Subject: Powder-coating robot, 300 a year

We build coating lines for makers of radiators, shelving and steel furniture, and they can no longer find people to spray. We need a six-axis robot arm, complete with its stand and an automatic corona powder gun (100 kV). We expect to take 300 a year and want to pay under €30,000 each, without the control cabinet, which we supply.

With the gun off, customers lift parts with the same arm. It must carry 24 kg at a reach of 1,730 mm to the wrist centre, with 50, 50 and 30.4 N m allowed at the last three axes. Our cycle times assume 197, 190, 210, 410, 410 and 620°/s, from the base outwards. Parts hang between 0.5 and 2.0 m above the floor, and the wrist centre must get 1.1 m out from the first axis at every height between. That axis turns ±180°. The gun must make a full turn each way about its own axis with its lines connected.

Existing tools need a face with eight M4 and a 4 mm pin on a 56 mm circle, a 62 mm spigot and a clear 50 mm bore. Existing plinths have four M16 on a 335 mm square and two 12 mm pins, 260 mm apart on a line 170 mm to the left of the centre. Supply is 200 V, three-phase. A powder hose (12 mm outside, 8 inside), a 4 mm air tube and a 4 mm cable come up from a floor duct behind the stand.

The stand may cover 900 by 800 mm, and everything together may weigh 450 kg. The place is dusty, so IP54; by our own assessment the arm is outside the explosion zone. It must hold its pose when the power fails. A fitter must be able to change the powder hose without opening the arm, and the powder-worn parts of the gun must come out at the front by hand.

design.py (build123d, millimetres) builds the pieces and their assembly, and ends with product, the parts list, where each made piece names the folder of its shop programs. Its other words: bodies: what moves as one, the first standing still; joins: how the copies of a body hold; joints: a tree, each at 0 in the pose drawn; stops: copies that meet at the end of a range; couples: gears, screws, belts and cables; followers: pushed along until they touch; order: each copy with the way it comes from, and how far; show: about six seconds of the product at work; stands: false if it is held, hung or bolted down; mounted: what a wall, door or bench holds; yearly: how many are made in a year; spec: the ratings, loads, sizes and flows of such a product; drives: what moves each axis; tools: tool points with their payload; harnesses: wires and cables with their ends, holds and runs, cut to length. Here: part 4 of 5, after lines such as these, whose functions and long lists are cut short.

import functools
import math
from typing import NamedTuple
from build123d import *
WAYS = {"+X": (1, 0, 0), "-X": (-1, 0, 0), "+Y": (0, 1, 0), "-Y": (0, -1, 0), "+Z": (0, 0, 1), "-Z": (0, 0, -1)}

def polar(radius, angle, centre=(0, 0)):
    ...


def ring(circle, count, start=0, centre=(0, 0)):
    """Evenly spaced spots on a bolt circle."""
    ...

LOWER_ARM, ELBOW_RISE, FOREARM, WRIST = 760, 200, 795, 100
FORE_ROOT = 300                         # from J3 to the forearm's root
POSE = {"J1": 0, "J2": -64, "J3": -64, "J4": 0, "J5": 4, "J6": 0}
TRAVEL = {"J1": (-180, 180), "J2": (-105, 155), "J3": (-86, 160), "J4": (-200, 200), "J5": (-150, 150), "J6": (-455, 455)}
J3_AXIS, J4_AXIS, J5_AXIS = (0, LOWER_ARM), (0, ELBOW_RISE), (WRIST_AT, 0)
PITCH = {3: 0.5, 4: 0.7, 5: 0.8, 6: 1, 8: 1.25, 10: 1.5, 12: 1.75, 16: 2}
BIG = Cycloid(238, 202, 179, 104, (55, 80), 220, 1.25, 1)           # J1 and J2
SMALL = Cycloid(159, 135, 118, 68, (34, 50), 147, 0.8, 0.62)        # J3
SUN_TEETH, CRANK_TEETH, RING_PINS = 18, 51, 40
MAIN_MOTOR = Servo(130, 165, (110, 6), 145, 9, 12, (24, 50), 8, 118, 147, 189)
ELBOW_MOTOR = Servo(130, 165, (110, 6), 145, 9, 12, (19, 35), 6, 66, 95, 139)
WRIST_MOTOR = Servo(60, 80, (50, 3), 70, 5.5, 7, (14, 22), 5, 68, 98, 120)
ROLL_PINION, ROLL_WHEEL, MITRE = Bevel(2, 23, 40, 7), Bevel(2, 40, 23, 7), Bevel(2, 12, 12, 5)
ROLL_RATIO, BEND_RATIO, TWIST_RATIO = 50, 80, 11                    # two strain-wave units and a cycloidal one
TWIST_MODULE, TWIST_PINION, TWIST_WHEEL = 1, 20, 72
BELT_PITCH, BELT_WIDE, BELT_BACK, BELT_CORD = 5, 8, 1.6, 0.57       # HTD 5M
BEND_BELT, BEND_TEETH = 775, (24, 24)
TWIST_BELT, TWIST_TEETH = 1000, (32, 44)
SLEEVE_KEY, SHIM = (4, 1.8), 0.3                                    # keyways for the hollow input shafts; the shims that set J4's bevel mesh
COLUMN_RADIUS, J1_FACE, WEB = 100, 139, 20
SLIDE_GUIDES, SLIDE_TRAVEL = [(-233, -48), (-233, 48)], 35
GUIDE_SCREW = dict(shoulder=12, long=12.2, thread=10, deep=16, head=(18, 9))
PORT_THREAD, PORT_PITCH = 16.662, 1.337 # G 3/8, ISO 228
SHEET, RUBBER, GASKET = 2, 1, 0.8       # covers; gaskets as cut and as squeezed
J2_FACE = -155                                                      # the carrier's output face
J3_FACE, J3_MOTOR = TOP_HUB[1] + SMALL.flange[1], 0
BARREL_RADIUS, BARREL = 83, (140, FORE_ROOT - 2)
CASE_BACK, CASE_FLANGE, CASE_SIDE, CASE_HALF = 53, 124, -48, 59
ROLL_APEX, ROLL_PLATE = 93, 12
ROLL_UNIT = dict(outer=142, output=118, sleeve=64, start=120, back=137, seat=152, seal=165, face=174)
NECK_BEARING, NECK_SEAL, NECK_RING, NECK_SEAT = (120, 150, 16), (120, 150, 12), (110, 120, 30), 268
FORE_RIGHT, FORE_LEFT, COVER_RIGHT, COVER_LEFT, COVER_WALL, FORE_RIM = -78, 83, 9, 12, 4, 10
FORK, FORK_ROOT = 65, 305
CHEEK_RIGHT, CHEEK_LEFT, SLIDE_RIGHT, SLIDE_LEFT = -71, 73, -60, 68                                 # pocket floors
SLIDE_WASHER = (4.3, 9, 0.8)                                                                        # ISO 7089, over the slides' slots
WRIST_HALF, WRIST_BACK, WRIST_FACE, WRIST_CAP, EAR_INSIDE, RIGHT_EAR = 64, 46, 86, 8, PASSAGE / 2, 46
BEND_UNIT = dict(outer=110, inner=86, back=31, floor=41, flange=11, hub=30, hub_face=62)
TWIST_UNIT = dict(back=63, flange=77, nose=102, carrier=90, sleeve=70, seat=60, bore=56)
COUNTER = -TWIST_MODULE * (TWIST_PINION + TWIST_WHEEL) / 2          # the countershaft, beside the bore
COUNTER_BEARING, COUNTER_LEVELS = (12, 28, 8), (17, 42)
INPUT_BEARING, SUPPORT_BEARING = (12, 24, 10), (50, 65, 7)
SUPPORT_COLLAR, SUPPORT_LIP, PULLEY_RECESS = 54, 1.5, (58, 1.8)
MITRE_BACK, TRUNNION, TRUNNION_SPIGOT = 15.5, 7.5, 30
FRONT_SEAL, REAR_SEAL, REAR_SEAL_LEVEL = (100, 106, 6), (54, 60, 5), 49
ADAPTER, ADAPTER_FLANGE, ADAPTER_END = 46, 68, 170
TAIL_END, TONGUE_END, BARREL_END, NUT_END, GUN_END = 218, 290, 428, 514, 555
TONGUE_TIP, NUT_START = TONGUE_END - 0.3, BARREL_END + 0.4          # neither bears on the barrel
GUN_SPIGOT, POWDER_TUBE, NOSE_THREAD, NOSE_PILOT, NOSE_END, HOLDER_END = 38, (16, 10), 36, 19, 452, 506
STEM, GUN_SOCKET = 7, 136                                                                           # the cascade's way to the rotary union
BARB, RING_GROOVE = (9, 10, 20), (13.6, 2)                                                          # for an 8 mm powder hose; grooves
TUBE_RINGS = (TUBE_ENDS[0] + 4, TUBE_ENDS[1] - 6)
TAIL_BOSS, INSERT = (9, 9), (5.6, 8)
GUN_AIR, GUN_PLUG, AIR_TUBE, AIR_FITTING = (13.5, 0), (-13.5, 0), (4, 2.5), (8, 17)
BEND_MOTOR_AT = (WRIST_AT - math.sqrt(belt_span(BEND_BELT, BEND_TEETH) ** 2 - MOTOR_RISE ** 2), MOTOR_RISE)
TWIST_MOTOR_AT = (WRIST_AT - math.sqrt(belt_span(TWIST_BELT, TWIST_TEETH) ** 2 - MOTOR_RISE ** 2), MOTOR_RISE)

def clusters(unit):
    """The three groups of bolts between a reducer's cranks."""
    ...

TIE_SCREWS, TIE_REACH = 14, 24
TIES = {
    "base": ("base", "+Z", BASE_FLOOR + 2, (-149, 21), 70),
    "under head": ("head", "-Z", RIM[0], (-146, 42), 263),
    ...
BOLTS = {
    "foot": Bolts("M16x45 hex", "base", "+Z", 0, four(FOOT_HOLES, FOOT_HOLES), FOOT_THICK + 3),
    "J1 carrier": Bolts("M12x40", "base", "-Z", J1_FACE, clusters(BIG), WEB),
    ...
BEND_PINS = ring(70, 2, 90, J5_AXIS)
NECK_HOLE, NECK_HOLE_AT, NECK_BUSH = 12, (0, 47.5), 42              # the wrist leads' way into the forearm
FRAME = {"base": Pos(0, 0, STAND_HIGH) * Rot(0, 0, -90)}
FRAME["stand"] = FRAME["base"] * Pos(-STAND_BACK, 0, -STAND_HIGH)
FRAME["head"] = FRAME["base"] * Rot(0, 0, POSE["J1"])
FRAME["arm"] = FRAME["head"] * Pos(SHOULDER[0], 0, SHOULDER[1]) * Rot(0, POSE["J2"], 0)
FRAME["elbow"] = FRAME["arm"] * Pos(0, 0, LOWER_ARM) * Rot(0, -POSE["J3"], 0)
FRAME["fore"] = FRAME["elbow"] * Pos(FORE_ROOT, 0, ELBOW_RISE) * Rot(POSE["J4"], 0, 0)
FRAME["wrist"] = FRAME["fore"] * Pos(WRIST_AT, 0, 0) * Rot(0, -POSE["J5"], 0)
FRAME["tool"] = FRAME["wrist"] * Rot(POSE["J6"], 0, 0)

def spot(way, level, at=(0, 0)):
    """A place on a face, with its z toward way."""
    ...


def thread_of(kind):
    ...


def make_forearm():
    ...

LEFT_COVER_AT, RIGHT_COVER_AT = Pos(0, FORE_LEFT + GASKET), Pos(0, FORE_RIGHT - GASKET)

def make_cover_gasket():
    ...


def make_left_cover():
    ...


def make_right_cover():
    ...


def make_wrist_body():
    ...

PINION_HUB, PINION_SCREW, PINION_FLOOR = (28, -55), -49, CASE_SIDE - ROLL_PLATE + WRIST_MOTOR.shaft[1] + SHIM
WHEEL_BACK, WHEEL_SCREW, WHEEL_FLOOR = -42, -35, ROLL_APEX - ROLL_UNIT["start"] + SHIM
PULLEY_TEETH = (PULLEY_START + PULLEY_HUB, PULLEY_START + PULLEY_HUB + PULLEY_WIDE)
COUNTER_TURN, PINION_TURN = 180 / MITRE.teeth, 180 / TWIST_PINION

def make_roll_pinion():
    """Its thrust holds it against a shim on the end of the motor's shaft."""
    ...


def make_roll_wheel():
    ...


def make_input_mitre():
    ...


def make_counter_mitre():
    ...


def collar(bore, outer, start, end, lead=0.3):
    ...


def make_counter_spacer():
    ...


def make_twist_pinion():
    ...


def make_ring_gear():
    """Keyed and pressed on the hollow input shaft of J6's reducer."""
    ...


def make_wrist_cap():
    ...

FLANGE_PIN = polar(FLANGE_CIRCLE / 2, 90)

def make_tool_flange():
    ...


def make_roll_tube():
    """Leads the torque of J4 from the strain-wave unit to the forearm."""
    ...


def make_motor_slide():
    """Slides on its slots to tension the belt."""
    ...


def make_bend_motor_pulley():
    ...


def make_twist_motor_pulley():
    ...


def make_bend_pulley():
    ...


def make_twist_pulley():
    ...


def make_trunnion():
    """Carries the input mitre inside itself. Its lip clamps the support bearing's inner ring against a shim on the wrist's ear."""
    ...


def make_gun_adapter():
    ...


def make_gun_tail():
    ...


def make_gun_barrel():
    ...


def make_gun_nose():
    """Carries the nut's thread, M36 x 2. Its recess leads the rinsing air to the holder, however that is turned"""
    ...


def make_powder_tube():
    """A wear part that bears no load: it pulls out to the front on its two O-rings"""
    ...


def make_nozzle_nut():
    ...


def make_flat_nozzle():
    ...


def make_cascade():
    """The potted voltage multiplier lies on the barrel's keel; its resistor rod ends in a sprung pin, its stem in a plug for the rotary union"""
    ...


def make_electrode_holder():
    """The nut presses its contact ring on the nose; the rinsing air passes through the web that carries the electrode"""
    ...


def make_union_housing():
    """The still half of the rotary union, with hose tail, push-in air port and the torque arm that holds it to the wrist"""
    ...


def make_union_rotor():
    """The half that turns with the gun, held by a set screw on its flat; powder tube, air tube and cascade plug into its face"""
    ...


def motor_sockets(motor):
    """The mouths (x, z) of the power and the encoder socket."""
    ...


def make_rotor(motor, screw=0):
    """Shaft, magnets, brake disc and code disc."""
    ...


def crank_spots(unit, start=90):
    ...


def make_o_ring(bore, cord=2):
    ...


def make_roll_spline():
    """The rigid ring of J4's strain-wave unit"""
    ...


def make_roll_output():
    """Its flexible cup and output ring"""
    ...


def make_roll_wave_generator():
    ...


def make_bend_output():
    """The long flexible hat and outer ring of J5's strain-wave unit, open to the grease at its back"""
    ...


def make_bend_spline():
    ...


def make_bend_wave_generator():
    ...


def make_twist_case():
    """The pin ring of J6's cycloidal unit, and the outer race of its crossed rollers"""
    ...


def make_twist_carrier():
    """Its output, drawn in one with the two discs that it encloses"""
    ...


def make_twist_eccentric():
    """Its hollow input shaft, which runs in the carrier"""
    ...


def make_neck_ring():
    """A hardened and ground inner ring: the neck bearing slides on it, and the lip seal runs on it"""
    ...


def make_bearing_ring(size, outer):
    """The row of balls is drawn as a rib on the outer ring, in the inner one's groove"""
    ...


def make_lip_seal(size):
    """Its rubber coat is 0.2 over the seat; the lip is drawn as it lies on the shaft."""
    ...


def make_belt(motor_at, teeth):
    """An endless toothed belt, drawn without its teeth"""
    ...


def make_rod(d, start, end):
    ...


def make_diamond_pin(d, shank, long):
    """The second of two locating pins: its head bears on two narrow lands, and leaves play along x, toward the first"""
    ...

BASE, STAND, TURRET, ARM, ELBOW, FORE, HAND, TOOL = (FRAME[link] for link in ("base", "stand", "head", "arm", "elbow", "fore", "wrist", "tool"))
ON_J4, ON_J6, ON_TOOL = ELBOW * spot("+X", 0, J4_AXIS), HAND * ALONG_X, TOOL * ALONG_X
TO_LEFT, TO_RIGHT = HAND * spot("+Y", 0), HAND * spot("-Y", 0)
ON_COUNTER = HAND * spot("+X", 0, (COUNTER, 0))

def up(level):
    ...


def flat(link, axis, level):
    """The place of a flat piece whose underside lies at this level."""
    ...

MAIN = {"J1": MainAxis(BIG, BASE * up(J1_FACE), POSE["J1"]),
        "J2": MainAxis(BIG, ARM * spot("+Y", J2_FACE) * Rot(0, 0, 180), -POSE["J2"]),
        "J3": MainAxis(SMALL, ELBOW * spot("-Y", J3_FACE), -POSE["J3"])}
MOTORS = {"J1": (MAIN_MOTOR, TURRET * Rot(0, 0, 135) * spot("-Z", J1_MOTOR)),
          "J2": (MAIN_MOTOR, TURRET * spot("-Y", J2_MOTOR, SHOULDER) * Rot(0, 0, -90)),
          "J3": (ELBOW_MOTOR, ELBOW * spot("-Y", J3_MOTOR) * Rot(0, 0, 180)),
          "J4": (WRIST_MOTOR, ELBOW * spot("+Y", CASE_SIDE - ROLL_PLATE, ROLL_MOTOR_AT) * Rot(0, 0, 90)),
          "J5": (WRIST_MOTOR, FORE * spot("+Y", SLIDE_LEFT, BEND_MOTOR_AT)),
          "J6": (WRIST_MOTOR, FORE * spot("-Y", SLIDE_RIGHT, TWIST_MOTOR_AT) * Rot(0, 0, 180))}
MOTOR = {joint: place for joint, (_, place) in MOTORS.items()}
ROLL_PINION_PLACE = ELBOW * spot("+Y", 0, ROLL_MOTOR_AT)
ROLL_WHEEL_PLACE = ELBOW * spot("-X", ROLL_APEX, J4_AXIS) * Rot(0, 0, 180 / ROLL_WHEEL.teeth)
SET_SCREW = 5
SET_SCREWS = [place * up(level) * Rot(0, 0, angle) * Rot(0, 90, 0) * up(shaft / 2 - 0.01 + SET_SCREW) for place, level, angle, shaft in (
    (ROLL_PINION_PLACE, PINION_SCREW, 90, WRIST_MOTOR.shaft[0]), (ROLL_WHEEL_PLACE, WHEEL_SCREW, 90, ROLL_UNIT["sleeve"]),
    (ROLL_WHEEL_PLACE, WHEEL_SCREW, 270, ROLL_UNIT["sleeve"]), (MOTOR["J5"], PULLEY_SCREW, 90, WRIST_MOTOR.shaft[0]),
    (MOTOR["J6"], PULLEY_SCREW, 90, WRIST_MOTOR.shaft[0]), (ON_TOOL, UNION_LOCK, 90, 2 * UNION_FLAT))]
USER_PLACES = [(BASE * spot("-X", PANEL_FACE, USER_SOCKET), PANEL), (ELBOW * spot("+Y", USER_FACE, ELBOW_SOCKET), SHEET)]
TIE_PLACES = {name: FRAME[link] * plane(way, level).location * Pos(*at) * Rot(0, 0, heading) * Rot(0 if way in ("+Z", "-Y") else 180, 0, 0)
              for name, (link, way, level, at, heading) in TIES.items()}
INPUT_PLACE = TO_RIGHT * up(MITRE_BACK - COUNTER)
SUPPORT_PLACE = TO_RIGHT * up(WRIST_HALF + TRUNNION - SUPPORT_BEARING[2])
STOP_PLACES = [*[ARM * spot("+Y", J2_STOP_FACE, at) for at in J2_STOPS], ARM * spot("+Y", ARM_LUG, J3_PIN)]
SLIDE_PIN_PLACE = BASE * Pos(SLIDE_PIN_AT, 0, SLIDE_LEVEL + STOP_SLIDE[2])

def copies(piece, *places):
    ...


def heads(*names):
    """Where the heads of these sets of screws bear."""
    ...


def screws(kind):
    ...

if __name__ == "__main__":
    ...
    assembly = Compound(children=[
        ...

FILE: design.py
        *copies(make_rotor(WRIST_MOTOR), ROLL_PINION_PLACE * up(CASE_SIDE - ROLL_PLATE), MOTOR["J5"], MOTOR["J6"]),  # Wrist rotor
        ROLL_PINION_PLACE * make_roll_pinion(),  # Roll pinion-1
        ROLL_WHEEL_PLACE * make_roll_wheel(),  # Roll wheel-1
        ROLL_PINION_PLACE * collar(8, WRIST_MOTOR.shaft[0] - 0.1, PINION_FLOOR - SHIM, PINION_FLOOR, 0),  # Pinion shim-1
        ROLL_WHEEL_PLACE * collar(56, ROLL_UNIT["sleeve"] - 0.1, WHEEL_FLOOR - SHIM, WHEEL_FLOOR, 0),  # Wheel shim-1
        ON_J4 * make_roll_spline(),  # Roll circular spline-1
        ON_J4 * make_roll_output(),  # Roll flexspline-1
        ON_J4 * Rot(0, 0, -180 / ROLL_WHEEL.teeth) * make_roll_wave_generator(),  # Roll wave generator-1
        ON_J4 * make_roll_tube(),  # Roll tube-1
        ON_J4 * up(NECK_SEAT) * make_bearing_ring(NECK_BEARING, True),  # Neck bearing outer-1
        ON_J4 * up(NECK_SEAT) * make_bearing_ring(NECK_BEARING, False),  # Neck bearing inner-1
        ON_J4 * up(BARREL[1] - NECK_SEAL[2] - 1) * make_lip_seal(NECK_SEAL),  # Neck seal-1
        FORE * make_forearm(),  # Forearm-1

        ON_J4 * up(NECK_SEAT) * make_neck_ring(),  # Neck ring-1
        FORE * spot("+X", NECK_SEAT - FORE_ROOT, NECK_HOLE_AT) * collar(9, NECK_HOLE + 0.4, 0, NECK_BUSH),  # Neck bush-1
        *copies(make_cover_gasket(), flat(FORE, "Y", FORE_LEFT + GASKET), flat(FORE, "Y", FORE_RIGHT)),  # Cover gasket
        FORE * LEFT_COVER_AT * make_left_cover(),  # Left cover-1
        FORE * RIGHT_COVER_AT * make_right_cover(),  # Right cover-1
        *copies(make_motor_slide(), MOTOR["J5"], MOTOR["J6"]),  # Motor slide
        *copies(collar(*SLIDE_WASHER[:2], 0, SLIDE_WASHER[2], 0), *[place * up(-SLIDE_WASHER[2]) for place in heads("J5 slide", "J6 slide")]),  # Slide washer
        MOTOR["J5"] * make_bend_motor_pulley(),  # Bend motor pulley-1
        MOTOR["J6"] * make_twist_motor_pulley(),  # Twist motor pulley-1
        flat(FORE, "Y", SLIDE_LEFT + PULLEY_TEETH[1] - 0.5) * make_belt(BEND_MOTOR_AT, BEND_TEETH),  # Bend belt-1
        flat(FORE, "Y", SLIDE_RIGHT - PULLEY_TEETH[0] - 0.5) * make_belt(TWIST_MOTOR_AT, TWIST_TEETH),  # Twist belt-1
        TO_LEFT * make_bend_pulley(),  # Bend pulley-1
        TO_RIGHT * make_twist_pulley(),  # Twist pulley-1
        HAND * make_wrist_body(),  # Wrist body-1
        TO_LEFT * make_bend_output(),  # Bend flexspline-1
        FORE * spot("+Y", 0, J5_AXIS) * make_bend_spline(),  # Bend circular spline-1
        TO_LEFT * make_bend_wave_generator(),  # Bend wave generator-1
        FORE * spot("-Y", FORK + 7.5, BEND_PINS[0]) * make_rod(5, 0, 12),  # Bend pin-1
        FORE * spot("-Y", FORK + 7.5, BEND_PINS[1]) * Rot(0, 0, 90) * make_diamond_pin(5, 7.5, 12),  # Bend diamond pin-1
        TO_RIGHT * make_trunnion(),  # Trunnion-1
        SUPPORT_PLACE * make_bearing_ring(SUPPORT_BEARING, True),  # Support bearing outer-1
        SUPPORT_PLACE * make_bearing_ring(SUPPORT_BEARING, False),  # Support bearing inner-1
        TO_RIGHT * collar(SUPPORT_BEARING[0] + 0.1, SUPPORT_COLLAR, WRIST_HALF, WRIST_HALF + TRUNNION - SUPPORT_BEARING[2], 0),  # Support shim-1
        INPUT_PLACE * make_bearing_ring(INPUT_BEARING, True),  # Input bearing outer-1
        INPUT_PLACE * make_bearing_ring(INPUT_BEARING, False),  # Input bearing inner-1
        HAND * spot("+Y", COUNTER) * make_input_mitre(),  # Input mitre-1
        HAND * spot("-X", 0, (COUNTER, 0)) * Rot(0, 0, COUNTER_TURN) * make_counter_mitre(),  # Counter mitre-1
        *copies(make_bearing_ring(COUNTER_BEARING, True), *[ON_COUNTER * up(level) for level in COUNTER_LEVELS]),  # Counter bearing outer
        *copies(make_bearing_ring(COUNTER_BEARING, False), *[ON_COUNTER * up(level) for level in COUNTER_LEVELS]),  # Counter bearing inner
        ON_COUNTER * make_counter_spacer(),  # Counter spacer-1
        ON_COUNTER * Rot(0, 0, PINION_TURN) * make_twist_pinion(),  # Twist pinion-1
        *copies(collar(4.3, 12, 0, 1, 0), *[place * up(-1) for place in heads("J6 pulley", "J6 pinion", "counter clamp")]),  # Shaft washer
        ON_J6 * make_wrist_cap(),  # Wrist cap-1
        ON_J6 * make_twist_case(),  # Twist reducer case-1
        ON_TOOL * make_twist_carrier(),  # Twist reducer carrier-1
        ON_J6 * make_twist_eccentric(),  # Twist eccentric-1
        ON_J6 * up(WRIST_FACE + 1) * make_lip_seal(FRONT_SEAL),  # Front seal-1
        *copies(make_lip_seal(REAR_SEAL), ON_J6 * up(REAR_SEAL_LEVEL + REAR_SEAL[2]) * Rot(180, 0, 0), ON_J4 * up(ROLL_UNIT["seal"])),  # Rear seal
        ON_TOOL * make_tool_flange(),  # Tool flange-1
        ON_J6 * make_ring_gear(),  # Ring gear-1
        ON_TOOL * Pos(*FLANGE_PIN, WRIST - 5) * make_rod(4, 0, 8),  # Flange pin-1
        ON_TOOL * make_gun_adapter(),  # Gun adapter-1
        ON_TOOL * make_powder_tube(),  # Powder tube-1
        *copies(make_o_ring(POWDER_TUBE[0], 1.5), *[ON_TOOL * up(level + RING_GROOVE[1] / 2) for level in TUBE_RINGS]),  # Gun O-ring
        ON_J6 * make_union_housing(),  # Union housing-1
        ON_TOOL * make_union_rotor(),  # Union rotor-1
        *copies(collar(4, INSERT[0] + 0.1, 0, INSERT[1]), *[TOOL * spot("+X", ADAPTER_END, at) for at in BOLTS["gun"].spots]),  # Gun insert
        TOOL * make_gun_tail(),  # Gun tail-1
        TOOL * make_gun_barrel(),  # Gun barrel-1
        TOOL * make_cascade(),  # Cascade-1
        ON_TOOL * Pos(*GUN_AIR) * collar(AIR_TUBE[1], AIR_TUBE[0] + 0.08, GUN_SOCKET, NOSE_END - 6, 0.2),  # Air tube-1
        ON_TOOL * make_gun_nose(),  # Gun nose-1
        ON_TOOL * make_electrode_holder(),  # Electrode holder-1
        ON_TOOL * make_flat_nozzle(),  # Flat nozzle-1
        ON_TOOL * make_nozzle_nut(),  # Nozzle nut-1
        *copies(make_rod(4, -SET_SCREW, 0), *SET_SCREWS),  # Set screw
        *screws("M3x8"),  # Screw M3x8
        *screws("M3x20"),  # Screw M3x20
        *screws("M4x6"),  # Screw M4x6
        *screws("M4x8 button"),  # Screw M4x8 button
        *screws("M4x10"),  # Screw M4x10
        *screws("M4x10 button"),  # Screw M4x10 button
        *screws("M4x10 bright"),  # Screw M4x10 bright
        *screws("M4x12"),  # Screw M4x12
        *screws("M4x20"),  # Screw M4x20
        *screws("M4x25"),  # Screw M4x25
        *screws("M4x45"),  # Screw M4x45
        *screws("M5x12"),  # Screw M5x12
        *screws("M5x16"),  # Screw M5x16
        *screws("M5x20"),  # Screw M5x20
        *screws("M5x25"),  # Screw M5x25
        *screws("M6x8"),  # Screw M6x8
        *screws("M6x16"),  # Screw M6x16
        *screws("M6x35"),  # Screw M6x35
        *screws("M6x50"),  # Screw M6x50
        *screws("M6x85"),  # Screw M6x85
        *screws("M8x10"),  # Screw M8x10
        *screws("M8x16"),  # Screw M8x16
        *screws("M8x25"),  # Screw M8x25
        *screws("M8x30"),  # Screw M8x30
        *screws("M10x40"),  # Screw M10x40
        *screws("M12x40"),  # Screw M12x40
        *screws("M16x45 hex"),  # Screw M16x45 hex
    ])


# ======== Product

BLUE, BLACK, RED, WHITE = "#2356c4 paint", "#1a1817 paint", "#b3201c plastic", "#e6e8e4 plastic"
IRON, CAST_ALU, ALU, MILD, DC01 = "cast iron", "aluminium A356", "aluminium 6061-T6", "mild steel S235", "steel DC01"
DUCTILE, C45, GEAR_STEEL, ACETAL = "ductile iron", "steel C45", "case-hardening steel 16MnCr5", "acetal (POM)"
MADE = {
    (MILD, BLACK): ["Foot rail", "Pedestal side", "Pedestal web", "Pedestal back", "Gusset", "Pedestal top"],
    (IRON, BLUE): ["Base"],
    (DUCTILE, BLUE): ["Turning head", "Lower arm"],                 # EN-GJS-450-10
    (CAST_ALU, BLUE): ["Elbow housing", "Elbow cap", "Gear case", "Forearm", "Left cover", "Right cover", "Wrist body"],      # the foundry brings them to T6
    (DC01, BLUE): ["Connector panel", "Small blank", "Large blank", "Battery lid", "Box lid", "Box side", "Deck plate", "Arm cover", "User plate"],
    (DC01, "zinc steel"): ["Tie bracket"],
    (MILD, "zinc steel"): ["Motor slide"],
    (ALU, BLUE): ["Roll motor plate", "Wrist cap"],
    (ALU, "aluminium"): ["Bend motor pulley", "Twist motor pulley", "Bend pulley"],
    (ALU, "#6d6e6c paint"): ["Gun adapter"],
    (GEAR_STEEL, "steel"): ["Main input gear", "Elbow input gear", "Roll pinion", "Roll wheel", "Input mitre", "Counter mitre", "Twist pinion", "Ring gear", "Guide tube"],
    (C45, "steel"): ["Roll tube", "Trunnion", "Counter spacer"], (C45, BLUE): ["Stop slide"],
    ("aluminium 7075-T6", "aluminium"): ["Twist pulley"],
    (C45, "#b3a224 paint"): ["Tool flange"],
    ("PC-ABS V0", RED): ["Gun tail"], ("PC-ABS V0", WHITE): ["Gun barrel"],
    ("ABS", WHITE): ["Gun nose"], (ACETAL, WHITE): ["Powder tube", "Flat nozzle", "Chafe pad"], (ACETAL, RED): ["Nozzle nut"],
    ("rubber NBR", "black rubber"): ["Panel gasket", "Lid gasket", "Cover gasket", "Box gasket", "Side gasket", "Cap gasket", "User gasket"],
    ("foam", "black rubber"): ["Exit seal", "Leads seal", "Spout seal", "Slot seal"],      # closed-cell
    ("FR4", "green"): ["Battery board"]}


def screw_piece(kind):
    return "Screw " + kind


def named(name):
    """The copies in a set of screws."""
    kind, sets = BOLTS[name].kind, list(BOLTS)
    before = sum(len(BOLTS[other].spots) for other in sets[:sets.index(name)] if BOLTS[other].kind == kind)
    return [f"{screw_piece(kind)}-{before + k + 1}" for k in range(len(BOLTS[name].spots))]


def several(piece, *numbers):
    return [f"{piece}-{k}" for k in numbers]


def firsts(*pieces):
    return [f"{piece}-1" for piece in pieces]


def point(place, *at):
    return [round(v, 3) for v in (place * Pos(*at or (0, 0, 0))).position]


def toward(place, way="+Z"):
    return [round(v, 5) for v in (place * Pos(*WAYS.get(way, way))).position - place.position]


def thread(d, spots, start, end, male=False, pitch=None):
    return [{"male": male, "d": d, "pitch": pitch or PITCH[d], "from": [*at, start], "to": [*at, end]} for at in spots]


def bought(name, grams, finish="steel", threads=(), material="steel"):
    return {"bought": name, "grams": grams, "finish": finish, "material": material, "threads": list(threads)}


def servo(prefix, name, grams, threads=()):
    return {f"{prefix} {part}": bought(name, weight, "steel" if part == "rotor" else "#151515 paint", threads if part == "rotor" else ())
            for part, weight in zip(("stator", "rotor", "brake", "encoder"), grams)}


def reducer(prefix, name, unit, screw, grams, finish, threads=()):
    return {f"{prefix} reducer case": bought(name, grams[0], finish, threads),
            f"{prefix} reducer carrier": bought(name, grams[1], "steel", thread(screw, clusters(unit), 0, 2 * screw)),
            f"{prefix} crankshaft": bought(name, grams[2]), f"{prefix} cycloid disc": bought(name, grams[3]),
            f"{prefix} O-ring": bought(f"O-ring {unit.pilot - 4} x 2 NBR", 3, "black rubber", material="rubber NBR")}


def bearing(prefix, name, grams):
    return {f"{prefix} bearing outer": bought(name, 0.7 * grams), f"{prefix} bearing inner": bought(name, 0.3 * grams)}


def lip_seal(size, grams):
    return bought("lip seal {} x {} x {} NBR".format(*size), grams, "black rubber", material="rubber NBR")


ROLL_NAME = "hollow strain wave reducer, size 32, large bore, 50:1, with crossed roller bearing"
BEND_NAME = "strain wave reducer, size 25, standard length, 80:1, 63 N m, with crossed roller bearing and seals"
TWIST_NAME = "hollow precision cycloidal reducer 60 N m, 11:1, 1 arc minute, with crossed roller bearing"
UNION_NAME = "sealed rotary union with slip ring: lined centre bore 7, one air way, three rings 24 V 1 A, with torque arm and lead"
PIECES = {
    **{name: {"folder": name.lower().replace(" ", "_"), "material": material, "finish": finish} for (material, finish), names in MADE.items() for name in names},
    **servo("Main", "AC servo motor 200 V 1.8 kW 11.5 N m, 4500 rpm at most, with shaft oil seal, 24 V brake of 15 N m and absolute encoder", (6000, 2500, 1900, 300),
            thread(6, [(0, 0)], MAIN_MOTOR.shaft[1], MAIN_MOTOR.shaft[1] - 16)),
    **servo("Elbow", "AC servo motor 200 V 1.2 kW 4.5 N m, 5000 rpm at most, with shaft oil seal, 24 V brake and absolute encoder", (3900, 1400, 1400, 300),
            thread(4, [(0, 0)], ELBOW_MOTOR.shaft[1], ELBOW_MOTOR.shaft[1] - 16)),
    **servo("Wrist", "AC servo motor 200 V 400 W 1.27 N m, 6000 rpm at most, with shaft oil seal, 24 V brake and absolute encoder", (850, 350, 420, 80)),
    "Twist reducer case": bought(TWIST_NAME, 680), "Twist reducer carrier": bought(TWIST_NAME, 380), "Twist eccentric": bought(TWIST_NAME, 200),
    **reducer("Main", "two-stage cycloidal reducer 1600 N m, 114.3:1, with main bearings and seal", BIG, 12, (7400, 9000, 650, 1900), "blackened steel"),
    **reducer("Elbow", "two-stage cycloidal reducer 412 N m, 113.3:1, with main bearings and seal", SMALL, 8, (2200, 2500, 170, 550), BLUE,
              thread(6, ring(SMALL.circle, 16, 11.25), *SMALL.flange[::-1])),
    "Roll circular spline": bought(ROLL_NAME, 1500), "Roll wave generator": bought(ROLL_NAME, 420),
    "Roll flexspline": bought(ROLL_NAME, 850, threads=thread(6, BOLTS["J4 tube"].spots, ROLL_UNIT["face"], ROLL_UNIT["face"] - 11)),
    "Bend flexspline": bought(BEND_NAME, 400),
    "Bend circular spline": bought(BEND_NAME, 620, threads=thread(5, ring(70, 8, 22.5), FORK, FORK - 10)),
    "Bend wave generator": bought(BEND_NAME, 200, threads=thread(4, BOLTS["J5 pulley"].spots, BEND_UNIT["hub_face"], BEND_UNIT["hub_face"] - 9)),
    **bearing("Neck", "ball bearing 6824-2RS, 120 x 150 x 16", 540), **bearing("Support", "ball bearing 6810-2RS, 50 x 65 x 7", 50),
    "Neck ring": bought("hardened inner ring IR {} x {} x {}, track ground to e6".format(*NECK_RING), 420),
    **bearing("Input", "double-row angular contact ball bearing 3901-2RS, 12 x 24 x 10", 18),
    **{f"Counter bearing {half}": {"bought": "BEARING 6001"} for half in ("outer", "inner")}, "Support shim": bought("shim ring 50 x 54 x 0.5", 1),
    "Neck seal": lip_seal(NECK_SEAL, 70), "Front seal": lip_seal(FRONT_SEAL, 10), "Rear seal": lip_seal(REAR_SEAL, 6),
    "Neck bush": bought("split cable bush 12 x 9", 3, "black rubber", material="rubber NBR"),
    "Drum bush": bought("split cable bush 12 x 7.5", 1, "black rubber", material="rubber NBR"),
    "Union housing": bought(UNION_NAME, 75, "aluminium", material="aluminium"), "Union rotor": bought(UNION_NAME, 60, "aluminium", material="aluminium"),
    "V-ring": bought("V-ring seal VL-350 NBR", 50, "black rubber", material="rubber NBR"),
    "Hose strap": bought("two heat-stabilised cable ties, 8 wide, with spacer", 8, "black plastic", material="PA6"),
    "Gun O-ring": bought("O-ring 13 x 1.5 NBR", 0.1, "black rubber", material="rubber NBR"),
    "Pinion shim": bought("shim ring DIN 988 8 x 14, chosen for the backlash", 0.2), "Wheel shim": bought("shim ring 56 x 64, chosen for the tooth contact", 2),
    "Stop pin": bought("hardened dowel pin ISO 8734 20 x 50", 122, BLUE), "Slide pin": bought("hardened dowel pin ISO 8734 20 x 28", 68),
    "Stop buffer": bought("urethane rubber sleeve 20 x 30 x 20, 95 Shore A", 10, BLUE, material="TPU"),
    "Slide buffer": bought("urethane rubber sleeve 20 x 26 x 16, 95 Shore A", 4, "black rubber", material="TPU"),
    "Guide screw": bought("shoulder screw ISO 7379 {shoulder} x {long:.0f}, M{thread}".format(**GUIDE_SCREW), 34,
                          threads=thread(GUIDE_SCREW["thread"], [(0, 0)], 0, -GUIDE_SCREW["deep"], True)),
    "Gun insert": bought("heat-set threaded insert M4 x 8", 1, "brass", thread(4, [(0, 0)], 0, INSERT[1]), "brass"),
    "Bend belt": bought(f"high-torque toothed belt {BEND_BELT}-5M-{BELT_WIDE}", 25, "black rubber", material="rubber CR"),
    "Twist belt": bought(f"high-torque toothed belt {TWIST_BELT}-5M-{BELT_WIDE}", 32, "black rubber", material="rubber CR"),
    "Encoder socket": bought("heavy-duty bulkhead socket 6B, 24 contacts 250 V 10 A, and an earthed clamp for six screens", 140, "grey paint", material="aluminium"),
    "Power socket": bought("heavy-duty bulkhead socket 10B, modules of 20 contacts 500 V 16 A and 17 contacts 250 V 10 A, and PE", 190, "grey paint", material="aluminium"),
    "User socket": bought("round panel socket, 17 pins, sealed when unplugged", 50, "zinc steel", thread(27, [(0, 0)], 0, -14, True, 1), "aluminium"),
    "Socket nut": bought("lock nut M27 x 1", 8, "zinc steel", thread(27, [(0, 0)], 0, 4, pitch=1)),
    "Air port": bought("bulkhead union G 3/8 with self-sealing push-in fittings for 6 mm tube", 55, "brass", thread(PORT_THREAD, [(0, 0)], 0, -16, True, PORT_PITCH), "brass"),
    "Port nut": bought("lock nut G 3/8", 6, "brass", thread(PORT_THREAD, [(0, 0)], 0, 4, pitch=PORT_PITCH), "brass"),
    "Earth lock washer": bought("serrated lock washer DIN 6798 A 4.3", 0.2, "zinc steel"),
    "Earth bolt lock washer": bought("serrated lock washer DIN 6798 A 8.4", 0.8, "zinc steel"),
    "Cascade": bought("potted high-voltage cascade 24 V to 100 kV 0.1 mA, with M5 socket", 75, "black plastic", material="epoxy"),
    "Electrode holder": bought("electrode holder with contact ring and corona electrode", 18, WHITE, material=ACETAL),
    "Air tube": bought("PA tube 4 x 2.5", 3, WHITE, material="PA6"),
    "Anchor": bought("sleeve anchor M16 with hexagon head and washer", 100, "zinc steel"),
    "Foot washer": {"bought": "ISO7089 M16"}, "Slide washer": {"bought": "ISO7089 M4"},
    "Shaft washer": bought("washer ISO 7093 M4", 1), "Set screw": {"bought": f"ISO4026 M4x{SET_SCREW}"},
    "Foot diamond pin": bought("diamond locating pin 12 x 30", 22), "Bend diamond pin": bought("diamond locating pin 5 x 12", 1.5),
    "Foot pin": {"bought": "ISO2338 12x30"}, "Bend pin": {"bought": "ISO2338 5x12"}, "Flange pin": {"bought": "ISO2338 4x8"}}
PAINTED = ("M12x40", "M8x10", "M6x35", "M6x8", "M5x25", "M5x20", "M5x12", "M4x12", "M4x10", "M4x6")     # heads that are sprayed with the arm
for bolts in BOLTS.values():
    standard = "ISO4017" if "hex" in bolts.kind else "ISO7380" if "button" in bolts.kind else "ISO4762"
    PIECES[screw_piece(bolts.kind)] = {"bought": f"{standard} {bolts.kind.split()[0]}", "finish": BLUE if bolts.kind in PAINTED else "zinc steel"}
PIECES["Gun nose"]["threads"] = thread(NOSE_THREAD, [(0, 0)], NOSE_END, BARREL_END, True, 2)
PIECES["Nozzle nut"]["threads"] = thread(NOSE_THREAD, [(0, 0)], NUT_START, NOSE_END + 2, pitch=2)


def frame_of(prefix, k=1):
    return [f"{prefix} {part}-{k}" for part in ("stator", "brake", "encoder")]


def bracket(name):
    return f"Tie bracket-{list(TIES).index(name) + 1}"


BODIES = {
    "base": ["Base-1", "Main reducer carrier-1"],
    "head": [*firsts("Turning head", "Box lid", "Box side", "Deck plate", "V-ring", "Box gasket", "Side gasket", "Exit seal", "Leads seal", "Hose strap"),
             *several("Main reducer case", 1, 2), *several("Main O-ring", 1, 2), *frame_of("Main"), *frame_of("Main", 2)],
    "arm": [*firsts("Lower arm", "Arm cover", "Chafe pad", "Elbow reducer case", "Elbow O-ring"), "Main reducer carrier-2", *several("Stop pin", 1, 2, 3), *several("Stop buffer", 1, 2, 3)],
    "elbow": [*firsts("Elbow housing", "Elbow cap", "User plate", "Gear case", "Guide tube", "Roll motor plate", "Elbow reducer carrier", "Roll circular spline",
                      "Neck bearing outer", "Neck seal"), "User socket-2", "Socket nut-2", *several("Air port", 3, 4), *several("Port nut", 3, 4),
              *firsts("Cap gasket", "User gasket", "Spout seal", "Slot seal", "Drum bush"),
              *frame_of("Elbow"), *frame_of("Wrist")],
    "fore": [*firsts("Forearm", "Left cover", "Right cover", "Roll flexspline", "Roll tube", "Neck bearing inner", "Neck ring", "Neck bush", "Bend belt", "Twist belt",
                     "Bend circular spline", "Support bearing outer"), "Rear seal-2", *several("Cover gasket", 1, 2),
             *several("Motor slide", 1, 2), *several("Slide washer", *range(1, 9)), *firsts("Bend pin", "Bend diamond pin"), *frame_of("Wrist", 2), *frame_of("Wrist", 3)],
    "wrist": [*firsts("Wrist body", "Wrist cap", "Bend flexspline", "Trunnion", "Support bearing inner", "Twist reducer case", "Front seal", "Rear seal"),
              *firsts("Support shim", "Input bearing outer", "Union housing"), *several("Counter bearing outer", 1, 2), *several("Shaft washer", 3, 4)],
    "tool": [*firsts("Tool flange", "Twist reducer carrier", "Flange pin", "Gun adapter", "Union rotor", "Powder tube", "Gun tail", "Gun barrel",
                     "Cascade", "Air tube", "Gun nose", "Electrode holder", "Flat nozzle", "Nozzle nut"),
             *several("Gun O-ring", 1, 2), *several("Gun insert", 1, 2, 3, 4), "Set screw-6"],
    "J1 stop": firsts("Stop slide", "Slide pin", "Slide buffer"),
    "J1 rotor": ["Main rotor-1", "Main input gear-1"], "J2 rotor": ["Main rotor-2", "Main input gear-2"], "J3 rotor": firsts("Elbow rotor", "Elbow input gear"),
    "J4 rotor": firsts("Wrist rotor", "Roll pinion", "Pinion shim", "Set screw"), "J4 input": [*firsts("Roll wave generator", "Roll wheel", "Wheel shim"), *several("Set screw", 2, 3)],
    "J5 rotor": ["Wrist rotor-2", "Bend motor pulley-1", "Set screw-4"], "J5 input": firsts("Bend wave generator", "Bend pulley"),
    "J6 rotor": ["Wrist rotor-3", "Twist motor pulley-1", "Set screw-5"], "J6 eccentric": firsts("Twist eccentric", "Ring gear"),
    "J6 input": firsts("Input mitre", "Twist pulley", "Shaft washer", "Input bearing inner"),
    "J6 counter": [*firsts("Counter mitre", "Counter spacer", "Twist pinion"), "Shaft washer-2", *several("Counter bearing inner", 1, 2)]}
for name, bolts in BOLTS.items():
    BODIES[bolts.body or bolts.link] += named(name)
for name, (link, *_) in TIES.items():
    BODIES[link].append(bracket(name))


def hinge(name, on, place, moves=None):
    joint = {"name": name, "type": "hinge", "on": on, "moves": moves or name, "at": point(place), "axis": toward(place)}
    return joint | ({"range": [limit - POSE[name] for limit in TRAVEL[name]]} if name in TRAVEL else {})


def couple(follows, drive, ratio, follower, driver, **more):
    return {"follows": follows, "drive": drive, "ratio": ratio, "between": [follower, driver], **more}


JOINTS = [
    hinge("J1", "base", BASE * up(J1_FACE + 50), "head"), hinge("J2", "head", ARM * spot("+Y", J2_FACE + 50), "arm"),
    hinge("J3", "arm", ELBOW * spot("-Y", J3_FACE - 30), "elbow"), hinge("J4", "elbow", ON_J4 * up(NECK_SEAT), "fore"),
    hinge("J5", "fore", TO_RIGHT, "wrist"), hinge("J6", "wrist", ON_J6 * up(TWIST_UNIT["flange"]), "tool"),
    hinge("J4 input", "elbow", ON_J4 * up(ROLL_UNIT["back"])), hinge("J4 rotor", "elbow", MOTOR["J4"]),
    hinge("J5 input", "fore", TO_LEFT * up(BEND_UNIT["hub_face"])), hinge("J5 rotor", "fore", MOTOR["J5"]),
    hinge("J6 counter", "wrist", ON_COUNTER * up(COUNTER_LEVELS[1])), hinge("J6 input", "wrist", INPUT_PLACE * up(INPUT_BEARING[2] / 2)),
    hinge("J6 eccentric", "wrist", ON_J6 * up(TWIST_UNIT["flange"])), hinge("J6 rotor", "fore", MOTOR["J6"]),
    {"name": "J1 stop", "type": "slide", "on": "base", "moves": "J1 stop", "at": point(SLIDE_PIN_PLACE), "axis": toward(BASE, "+Y"), "range": [-SLIDE_TRAVEL, SLIDE_TRAVEL]}]
STOPS = [{"joint": "J1 stop", "at": end, "between": firsts("Stop slide", "Guide screw")} for end in (-SLIDE_TRAVEL, SLIDE_TRAVEL)]
FOLLOWERS = [{"joint": "J1 stop", "between": firsts("Slide buffer", "Turning head"), "pushed": True}]
COUPLES = [
    couple("J4 input", "J4", -ROLL_RATIO, *firsts("Roll wave generator", "Roll flexspline"), unit=True),
    couple("J4 rotor", "J4 input", ROLL_WHEEL.teeth / ROLL_PINION.teeth, *firsts("Roll pinion", "Roll wheel")),
    couple("J5 input", "J5", BEND_RATIO, *firsts("Bend wave generator", "Bend flexspline"), unit=True),
    couple("J5 rotor", "J5 input", BEND_TEETH[1] / BEND_TEETH[0], *firsts("Bend motor pulley", "Bend pulley"), belt="Bend belt-1"),
    couple("J6 eccentric", "J6", -TWIST_RATIO, *firsts("Twist eccentric", "Twist reducer carrier"), unit=True),
    couple("J6 counter", "J6 eccentric", -TWIST_WHEEL / TWIST_PINION, *firsts("Twist pinion", "Ring gear")),
    couple("J6 input", "J6 counter", -1, *firsts("Input mitre", "Counter mitre")),
    # J5 also turns the twist pulley against the forearm, which the controller makes up for at the J6 motor
    couple("J6 rotor", "J6 input", TWIST_TEETH[1] / TWIST_TEETH[0], *firsts("Twist motor pulley", "Twist pulley"), belt="Twist belt-1")]
REDUCERS = {}
for joint, prefix, k, carrier_on, motor_on, sense in (("J1", "Main", 1, "base", "head", 1), ("J2", "Main", 2, "arm", "head", -1), ("J3", "Elbow", 1, "elbow", "elbow", -1)):
    cranks, lobed = several(f"{prefix} crankshaft", 3 * k - 2, 3 * k - 1, 3 * k), several(f"{prefix} cycloid disc", 2 * k - 1, 2 * k)
    REDUCERS[joint] = [f"{prefix} reducer case-{k}", f"{prefix} reducer carrier-{k}", *cranks, *lobed]
    COUPLES.append(couple(f"{joint} disc 1", joint, -sense * RING_PINS, lobed[0], REDUCERS[joint][sense < 0], unit=True))
    for n, (copy, place) in enumerate(zip(cranks, MAIN[joint].cranks()), 1):
        BODIES[f"{joint} crank {n}"] = [copy]
        JOINTS.append(hinge(f"{joint} crank {n}", carrier_on, place * up(20)))
        COUPLES.append(couple(f"{joint} crank {n}", f"{joint} disc 1", -1, copy, lobed[0], unit=True))
    for n, (copy, place, side) in enumerate(zip(lobed, MAIN[joint].discs(), (1, -1)), 1):
        BODIES[f"{joint} disc {n}"] = [copy]
        JOINTS.append(hinge(f"{joint} disc {n}", f"{joint} crank 1", place * Pos(0, side * crank_spots(MAIN[joint].unit)[0][1])))
    COUPLES.append(couple(f"{joint} disc 2", f"{joint} crank 1", -1, lobed[1], cranks[0], unit=True))
    JOINTS.append(hinge(f"{joint} rotor", motor_on, MAIN[joint].rotor()))
    first_stage = CRANK_TEETH / SUN_TEETH
    COUPLES.append(couple(f"{joint} rotor", f"{joint} crank 1", -first_stage if motor_on == carrier_on else first_stage + 1 / RING_PINS,
                          f"{prefix} input gear-{k}", cranks[0]))

JOINS = [
    *[[f"Pedestal side-{k}", other, "weld"] for k in (1, 2) for other in (f"Foot rail-{k}", "Pedestal web-1", "Pedestal back-1", "Pedestal top-1")],
    *[[web, "Pedestal top-1", "weld"] for web in firsts("Pedestal web", "Pedestal back")],
    *[[f"Gusset-{k}", f"{other}-{(k + 2) // 3}", "weld"] for k in range(1, 7) for other in ("Foot rail", "Pedestal side")],
    # dowels are m6 in reamed H7 holes, with retaining compound; drawn at nominal size
    *[[*firsts(f"{use} {pin}", seat), "press"] for use, seat in (("Foot", "Pedestal top"), ("Bend", "Forearm")) for pin in ("pin", "diamond pin")],
    *[[f"Stop pin-{k}", other, "press"] for k in (1, 2, 3) for other in ("Lower arm-1", f"Stop buffer-{k}")],
    *[[f"Counter bearing inner-{k}", "Counter mitre-1", "press"] for k in (1, 2)], *[[f"Gun insert-{k}", "Gun tail-1", "press"] for k in range(1, 5)],
    *[[*firsts(piece, seat), "press"] for piece, seat in (
        ("Neck bearing outer", "Elbow housing"), ("Neck ring", "Forearm"), ("Neck seal", "Elbow housing"), ("Neck bush", "Forearm"),
        ("Drum bush", "Elbow housing"), ("Slide pin", "Stop slide"), ("Slide buffer", "Slide pin"), ("V-ring", "Turning head"), ("Ring gear", "Twist eccentric"),
        ("Support bearing inner", "Trunnion"), ("Front seal", "Wrist cap"), ("Rear seal", "Wrist body"),
        ("Input bearing outer", "Trunnion"), ("Input bearing inner", "Input mitre"), ("Flange pin", "Tool flange"), ("Air tube", "Gun adapter"))],
    ["Rear seal-2", "Roll flexspline-1", "press"], ["Air tube-1", "Gun nose-1", "press"], ["Hose strap-1", "Main stator-2", "tie"],
    *[[*firsts(f"{way} seal", housing), "glue"] for housing, ways in (("Turning head", ("Exit", "Leads")), ("Elbow housing", ("Spout", "Slot")))
      for way in ways],                                             # contact adhesive on the sponge's edge
    *[[piece, "Gun barrel-1", "glue"] for piece in firsts("Gun tail", "Gun nose")],        # solvent-bonded into one body, tight against the high voltage
    ["Cascade-1", "Gun barrel-1", "glue"]]                          # bedded in silicone along the keel


def put(what, link=BASE, way="+Z", travel=150):
    return {"put": [what] if isinstance(what, str) else what, "from": toward(link, way), "travel": travel}


def lead_in(what, link, *moves):
    """Puts a piece in by several moves, given from its place outward."""
    return {"put": what, "path": [toward(link, move) for move in moves]}


def drive_in(name, travel=0):
    bolts = BOLTS[name]
    return put(named(name), FRAME[bolts.link], bolts.way, travel or thread_of(bolts.kind)[1] + 2)


def fasten(what, name, travel=150):
    """Puts a piece on from the side of its screws, and drives these in."""
    return [put(what, FRAME[BOLTS[name].link], BOLTS[name].way, travel), drive_in(name)]


def brackets(*names):
    return [step for name in names for step in fasten(bracket(name), f"{name} tie", 20)]


def group(name, first, *steps):
    return {"group": name, "steps": [{"put": [first] if isinstance(first, str) else first}, *steps]}


def both_rings(prefix, k=1):
    return [f"{prefix} bearing outer-{k}", f"{prefix} bearing inner-{k}"]


def set_screw(k):
    return put(f"Set screw-{k}", SET_SCREWS[k - 1], "+Z", 15)


def main_axis_groups(joint, prefix, k):
    return [group(f"{joint} reducer", REDUCERS[joint], {"put": [f"{prefix} O-ring-{k}"], "in_place": "opened"}),        # stretched over the spigot
            group(f"{joint} motor", [*frame_of(prefix, k), f"{prefix} rotor-{k}"], *fasten(f"{prefix} input gear-{k}", f"{joint} gear"))]


def stop_pins(*numbers):
    return [put(several(piece, *numbers), STOP_PLACES[numbers[0] - 1], "+Z", 60) for piece in ("Stop pin", "Stop buffer")]


def bulkheads(k):
    place = USER_PLACES[k - 1][0]
    return [put([f"User socket-{k}", *several("Air port", 2 * k - 1, 2 * k)], place, "+Z", 40),
            put([f"Socket nut-{k}", *several("Port nut", 2 * k - 1, 2 * k)], place, "-Z", 30)]


ORDER = [
    {"put": several("Foot rail", 1, 2)}, put(firsts("Pedestal web", "Pedestal back")), put("Pedestal side-1", way="+Y"), put("Pedestal side-2", way="-Y"),
    put(several("Gusset", *range(1, 7))), put("Pedestal top-1"), put(several("Anchor", *range(1, 9)), travel=40),
    *main_axis_groups("J1", "Main", 1), *main_axis_groups("J2", "Main", 2), *main_axis_groups("J3", "Elbow", 1),
    group("J1 stop", "Stop slide-1", put("Slide pin-1"), put("Slide buffer-1")),
    group("base", "Base-1", *brackets("base"), drive_in("J1 drain", 150), put("@J1 stop"), put(several("Guide screw", 1, 2))),
    group("turntable", "Turning head-1", *brackets("under head", "box exit", "deck", "head hoses"), put("V-ring-1", way="-Z"),
          *[lead_in(what, TURRET, (0, 0, 20), (40, -140, 0)) for what in ([bracket("box")], named("box tie"))],
          *fasten("@J1 reducer", "J1 case"), *fasten("@base", "J1 carrier")),
    put(firsts("Foot pin", "Foot diamond pin")), put("@turntable"),
    *[lead_in(several(piece, *pair), BASE, (0, 0, 50), (0, side, 0)) for pair, side in (((1, 2), 200), ((3, 4), -200))
      for piece in ("Foot washer", screw_piece(BOLTS["foot"].kind))],
    drive_in("J1 filler", 400), *fasten("@J1 motor", "J1 motor", 500),
    *fasten("@J2 reducer", "J2 case"), *fasten("@J2 motor", "J2 motor", 300),
    group("lower arm", "Lower arm-1", *brackets("arm low", "arm high", "arm hoses"), *stop_pins(1, 2, 3)), *fasten("@lower arm", "J2 carrier"),
    group("J4 unit", firsts("Roll circular spline", "Roll flexspline", "Roll wave generator"), put("Rear seal-2", ELBOW, "+X"),
          put("Wheel shim-1", ELBOW, "-X"), put("Roll wheel-1", ELBOW, "-X"), set_screw(2), set_screw(3)),
    group("J4 motor", [*frame_of("Wrist"), "Wrist rotor-1"], put("Pinion shim-1", ELBOW, "+Y"), put("Roll pinion-1", ELBOW, "+Y"), set_screw(1)),
    group("gear case", "Gear case-1", *fasten("Roll motor plate-1", "J4 plate"), drive_in("J4 filler"), drive_in("J4 drain")),
    group("elbow", "Elbow housing-1", put("@J3 reducer", ELBOW, "-Y"), drive_in("J3 carrier"), *fasten("@J3 motor", "J3 motor"),
          *fasten("@J4 unit", "J4 unit"), *fasten("@gear case", "gear case"), *fasten("Guide tube-1", "guide tube"),
          *fasten("@J4 motor", "J4 motor"), *fasten("Roll tube-1", "J4 tube"),
          put(both_rings("Neck"), ELBOW, "+X"), put("Neck seal-1", ELBOW, "+X"), *brackets("spout", "drum", "hoses")),
    put("@elbow", ELBOW, "+Y"), drive_in("J3 case"),
    group("forearm", "Forearm-1", put("Neck ring-1", FORE, "-X")), *fasten("@forearm", "forearm"), put("Neck bush-1", FORE, "+X", NECK_BUSH + 4),
    group("countershaft", "Counter mitre-1", put(both_rings("Counter"), HAND, "+X"), put("Counter spacer-1", HAND, "+X"),
          put(both_rings("Counter", 2), HAND, "+X"), put("Twist pinion-1", HAND, "+X"), *fasten("Shaft washer-2", "J6 pinion")),
    group("J6 unit", firsts("Twist reducer case", "Twist reducer carrier", "Twist eccentric"), put("Ring gear-1", HAND, "-X"),
          put("Tool flange-1", HAND, "+X"), drive_in("J6 output")),
    group("cap", "Wrist cap-1", put("Front seal-1", HAND, "+X")),

    group("wrist", "Wrist body-1", put("Rear seal-1", HAND, "+X"), put("@countershaft", HAND, "+X"),
          put(several("Shaft washer", 3, 4), HAND, "+X"), drive_in("counter clamp", 150), *fasten("@J6 unit", "J6 unit"), *fasten("@cap", "wrist cap"),
          *[drive_in(f"{joint} {plug}") for joint in ("J5", "J6") for plug in ("filler", "drain")],
          *fasten(firsts("Bend flexspline", "Bend circular spline", "Bend wave generator"), "J5 unit")),
    put("@wrist", FORE, "+X"), put(firsts("Bend pin", "Bend diamond pin"), FORE, "+Y"), drive_in("J5 output"), *fasten("Bend pulley-1", "J5 pulley"),
    group("trunnion", "Trunnion-1", put(both_rings("Input"), HAND, "+Y"), put("Input mitre-1", HAND, "+Y"),
          put(both_rings("Support"), HAND, "+Y"), put("Support shim-1", HAND, "+Y")),
    *fasten("@trunnion", "trunnion"), put("Twist pulley-1", HAND, "-Y"), *fasten("Shaft washer-1", "J6 pulley"),
    group("J5 motor", "Motor slide-1", *fasten([*frame_of("Wrist", 2), "Wrist rotor-2"], "J5 motor"), put("Bend motor pulley-1", FORE, "+Y"), set_screw(4)),
    group("J6 motor", "Motor slide-2", *fasten([*frame_of("Wrist", 3), "Wrist rotor-3"], "J6 motor"),
          put("Twist motor pulley-1", FORE, "-Y"), set_screw(5)),
    lead_in(["@J5 motor"], FORE, (-2.5, 0, 0), (0, 200, 0)), *fasten(several("Slide washer", 1, 2, 3, 4), "J5 slide"),
    lead_in(["@J6 motor"], FORE, (2.5, 0, 0), (0, -200, 0)), *fasten(several("Slide washer", 5, 6, 7, 8), "J6 slide"),
    {"put": ["Bend belt-1"], "in_place": "wound"}, {"put": ["Twist belt-1"], "in_place": "wound"},      # endless: slipped on, then tensioned by the slides
    group("panel", "Connector panel-1", *fasten(firsts("Encoder socket", "Power socket"), "main sockets"), *bulkheads(1),
          *fasten("Small blank-1", "small blank"), *fasten("Large blank-1", "large blank"), put("Earth lock washer-1", way="+X", travel=30), drive_in("earth", 30)),
    group("user plate", "User plate-1", *bulkheads(2)),
    put(["Earth lock washer-2", "Earth bolt lock washer-1"], travel=200), drive_in("base earth", 200), drive_in("stand earth"),
    put("Battery board-1"), drive_in("board", 300), put("Panel gasket-1", way="-X"), *fasten("@panel", "panel"),
    put("User gasket-1", ELBOW, "+Y"), *fasten("@user plate", "user plate"),
    *[drive_in(name) for name in ("J2 filler", "J2 drain", "J3 filler", "J3 drain")],
    put("Exit seal-1", TURRET, "-Y"), put("Leads seal-1", TURRET, "+Z", 40), put("Spout seal-1", ELBOW, "-Y"), put("Slot seal-1", ELBOW, "+Y"), put("Drum bush-1", ELBOW, "-X", 15),
    put("Box gasket-1", TURRET, "+Z", 30), put("Side gasket-1", TURRET, "-Y"), put("Cap gasket-1", ELBOW, "-Y"),
    put("Lid gasket-1"), put("Cover gasket-1", FORE, "+Y"), put("Cover gasket-2", FORE, "-Y"),
    *fasten("Battery lid-1", "cell lid"), *fasten("Box lid-1", "box lid", 30), *fasten("Box side-1", "box side"), *fasten("Deck plate-1", "deck plate"),
    group("arm cover", "Chafe pad-1", *fasten("Arm cover-1", "chafe pad")),
    *fasten("@arm cover", "arm cover"), *fasten("Elbow cap-1", "cap"), *fasten("Left cover-1", "left cover"), *fasten("Right cover-1", "right cover"),
    {"put": ["Hose strap-1"], "in_place": "wound"},
    group("tail", "Gun tail-1", put(several("Gun insert", 1, 2, 3, 4), TOOL, "-X")),
    group("gun", "Gun barrel-1", put("Gun nose-1", TOOL, "+X"), *[put(what, TOOL, "-X", 320) for what in ("Cascade-1", "Air tube-1", "@tail")],
          *fasten("Gun adapter-1", "gun")),
    group("powder tube", "Powder tube-1", {"put": several("Gun O-ring", 1, 2), "in_place": "opened"}),
    put("Flange pin-1", TOOL, "+X"), put("@gun", TOOL, "+X"),
    *[lead_in([screw], TOOL, (12, 0, 0), (0, 3 * y, 3 * z)) for screw, (y, z) in zip(named("adapter"), BOLTS["adapter"].spots)],
    *fasten(firsts("Union housing", "Union rotor"), "torque arm"), set_screw(6),
    *[put(what, TOOL, "+X", 320) for what in ("@powder tube", *firsts("Electrode holder", "Flat nozzle", "Nozzle nut"))]]


# ======== Wiring
# Rail or signal     source in the cabinet                     load                              way
# 200 V, 3 phases    one servo amplifier for each axis         J1, J2 13.8 A (28 A peak),        power cable, Power socket, U V W PE
#                                                              J3 8 A (22), J4 to J6 2.8 A (8.5)
# 24 V, 3 A          one brake relay for each axis             0.5 A (J1 to J3), 0.3 A (wrist)   power cable, Power socket, BK+ BK-
# 5 V, 1 A, serial   axis board, one input for each encoder    0.15 A each                       encoder cable, Encoder socket, screened pairs
# 3.6 V              lithium cell on the battery board         the encoders' counters, 0.2 mA    third pair of each encoder cable
# 24 V, 0.5 A        gun control unit                          cascade                           gun cable
# Each of the cabinet's rails has its breaker or fuse there; the cell has its own on the board. Every motor, the panel, the base and the pedestal have an earth wire.
# The encoder cables' screens run from the Encoder socket's clamp to each motor: by the metal plugs' shells at J1 to J4, by drain wires and pins of their own at J5 and J6.
# The stop buttons on cabinet and pendant open the main contactors and the brake relays: the drives go dead and all six brakes close.

def socket(copy, by, place, way="+Z", **more):
    return {"on": copy, "by": by, "at": point(place), "out": toward(place, way), **more}


def earth_ring(name, way):
    """A ring terminal on bare metal, under a serrated washer."""
    screw = BOLTS[name]
    return socket(named(name)[0], f"ring M{thread_of(screw.kind)[0]}", BASE * spot(screw.way, screw.level, screw.spots[0]), way, row=toward(BASE, screw.way))


def tie(name, bundle, way="+X", reach=TIE_REACH):
    """A cable tie round a bracket's tongue and a bundle of this diameter."""
    place = TIE_PLACES[name]
    return {"tie": bracket(name), "at": point(place, reach, 0, SHEET + bundle / 2 + 0.5), "along": toward(place, way)}


def fork(link, at, way):
    return {"at": point(link, *at), "along": toward(link, way)}


def via(link, *spots):
    return [point(link, *at) for at in spots]


def tied(*stops):
    return {"via": list(stops), "cover": "ties"}


def sleeved(*stops):
    return {"via": list(stops), "cover": "sleeve"}


def motor_ends(joint, prefix, k, plugs, exits, **more):
    motor, place = MOTORS[joint]
    return {f"{joint} {use}": socket(f"{prefix} {part}-{k}", plug, place * Pos(x, 0, z), "+X", keyed=f"labelled {joint} {use}",
                                     row=toward(place, "+Z" if "Y" in way else "+Y"), **more, **{"exit": toward(place, way)} if way else {})
            for use, part, plug, way, (x, z) in zip(("power", "encoder"), ("brake", "encoder"), plugs, exits, motor_sockets(motor))}


MAIN_PLUGS, MAIN_AMPS = {"encoder": "heavy-duty 25", "power": "heavy-duty 38"}, (10, 16)
LARGE_PLUGS, ROUND_PLUGS, SEALED_PLUGS = ("M23 6", "M12 8"), ("M17 7", "M12 8"), ("M12 power 6", "M8 6")       # IP67, on the four motors that stand in the open
SMALL_PLUGS, DRUM_PLUGS = ("Micro-Fit 2x3", "Nano-Fit 2x4"), {"power": "Micro-Fit 2x6", "encoder": "Nano-Fit 2x7"}       # under gasketed covers
SCREEN_PINS = {joint: {"encoder": "25", "wrist encoder": pin, f"{joint} encoder": "7"} for joint, pin in (("J5", "13"), ("J6", "14"))}       # 25: the socket's screen clamp
TRUNK, UPPER_TRUNK, SLEEVE, WRIST_LEADS, MOTOR_LEADS = 22, 17, 47, 9, 9       # across the bundles
JOINT_COVER = "grey sleeve 46"          # loose sleeves of coated fabric at J2 and J3, in which the wires lie untied
MOTOR_WIRES = {"J1": ("AWG12", 13.8, 0.5), "J2": ("AWG12", 13.8, 0.5), "J3": ("AWG16", 8, 0.5), **dict.fromkeys(("J4", "J5", "J6"), ("AWG22", 2.8, 0.3))}
ENCODER_CORES = [("5V", "red", 0.15), ("0V", "black", 0.15), ("D+", "blue", 0.02), ("D-", "white", 0.02)]
USER_AIR = ("air A", "air B")           # the arm's own lines, for clean air; the gun doesn't use them


def motor_lines(joint, source, load):
    """The wires and the encoder cable of one axis. source: the plug and the pins before the first, for power, encoder, battery + and -; load: likewise."""
    size, amps, brake = MOTOR_WIRES[joint]
    leads = [("U", size, "red", amps), ("V", size, "white", amps), ("W", size, "black", amps), ("PE", size, "green-yellow", 0),
             ("BK+", "AWG22", "yellow", brake), ("BK-", "AWG22", "blue", brake)]

    def pins(use, pin):
        return [f"{side[use][0]}.{side[use][1] + pin}" for side in (source, load)]

    wires = [[net if net == "PE" else f"{joint} {net}", *pins(0, pin), f"{gauge} PTFE 600 V {colour}", current] for pin, (net, gauge, colour, current) in enumerate(leads, 1)]
    wires += [["BAT", *pins(2, 1), "AWG26 PTFE orange", 0.001], ["BAT0V", *pins(3, 1), "AWG26 PTFE grey", 0.001]]
    cores = [[f"{joint} {net}", str(source[1][1] + pin), str(load[1][1] + pin), colour, current] for pin, (net, colour, current) in enumerate(ENCODER_CORES, 1)]
    if joint in SCREEN_PINS:
        cores.append(["SCREEN", *[SCREEN_PINS[joint][side[1][0]] for side in (source, load)], "green", 0])
    return wires, {"kind": "4x0.25 screened robot cable", "d": 4, "from": source[1][0], "to": load[1][0], "cores": cores}


def plug_pair(name, before=0):
    return [(f"{name} power", before), *[(f"{name} encoder", before + pin) for pin in (0, 4, 5)]]


IN_DRUM = {"J5": plug_pair("wrist"), "J6": plug_pair("wrist", 6)}
ARM_LINES = [motor_lines(joint, [("power", 6 * k), ("encoder", 4 * k), ("battery", k), ("battery", k + 6)], IN_DRUM.get(joint, plug_pair(joint)))
             for k, joint in enumerate(MOTOR_WIRES)]
WRIST_LINES = [motor_lines(joint, source, plug_pair(joint)) for joint, source in IN_DRUM.items()]
WIRES, CABLES = [wire for wires, _ in ARM_LINES for wire in wires], [cable for _, cable in ARM_LINES]
WIRES += [["PE", f"power.{pin}", f"{screw}.1", "AWG12 green-yellow"] for pin, screw in ((37, "earth"), (38, "base earth"))]
WIRES += [[f"USER{pin}", f"user in.{pin}", f"user out.{pin}", "AWG26 flex white", 0.5] for pin in range(1, 18)]
CABLES += [{"kind": "PU hose 6x4", "d": 6, "from": f"{name} in", "to": f"{name} out"} for name in USER_AIR]


def round_j1(radius, *stops):
    return via(BASE, *[(*polar(radius, angle), z) for angle, z in stops])


def round_j4(radius, *stops):
    return via(ELBOW, *[(x, *polar(radius, angle, J4_AXIS)) for angle, x in stops])


def drum_plugs(way, **more):
    """The plug pairs under the elbow's cap, at which the wrist's harness parts from the arm's."""
    return {f"wrist {use}": socket("Elbow housing-1", plug, ELBOW * Pos(274, y, 196), way, row=toward(ELBOW, "+Y"), **more)
            for (use, plug), y in zip(DRUM_PLUGS.items(), (-108, -134))}


ARM_HARNESS = {  # laid while panel, lids and plates are off: both ties of J1's loop lie straight behind the panel's opening
    "name": "Arm", "after": "Twist belt-1", "wires": WIRES, "cables": CABLES,
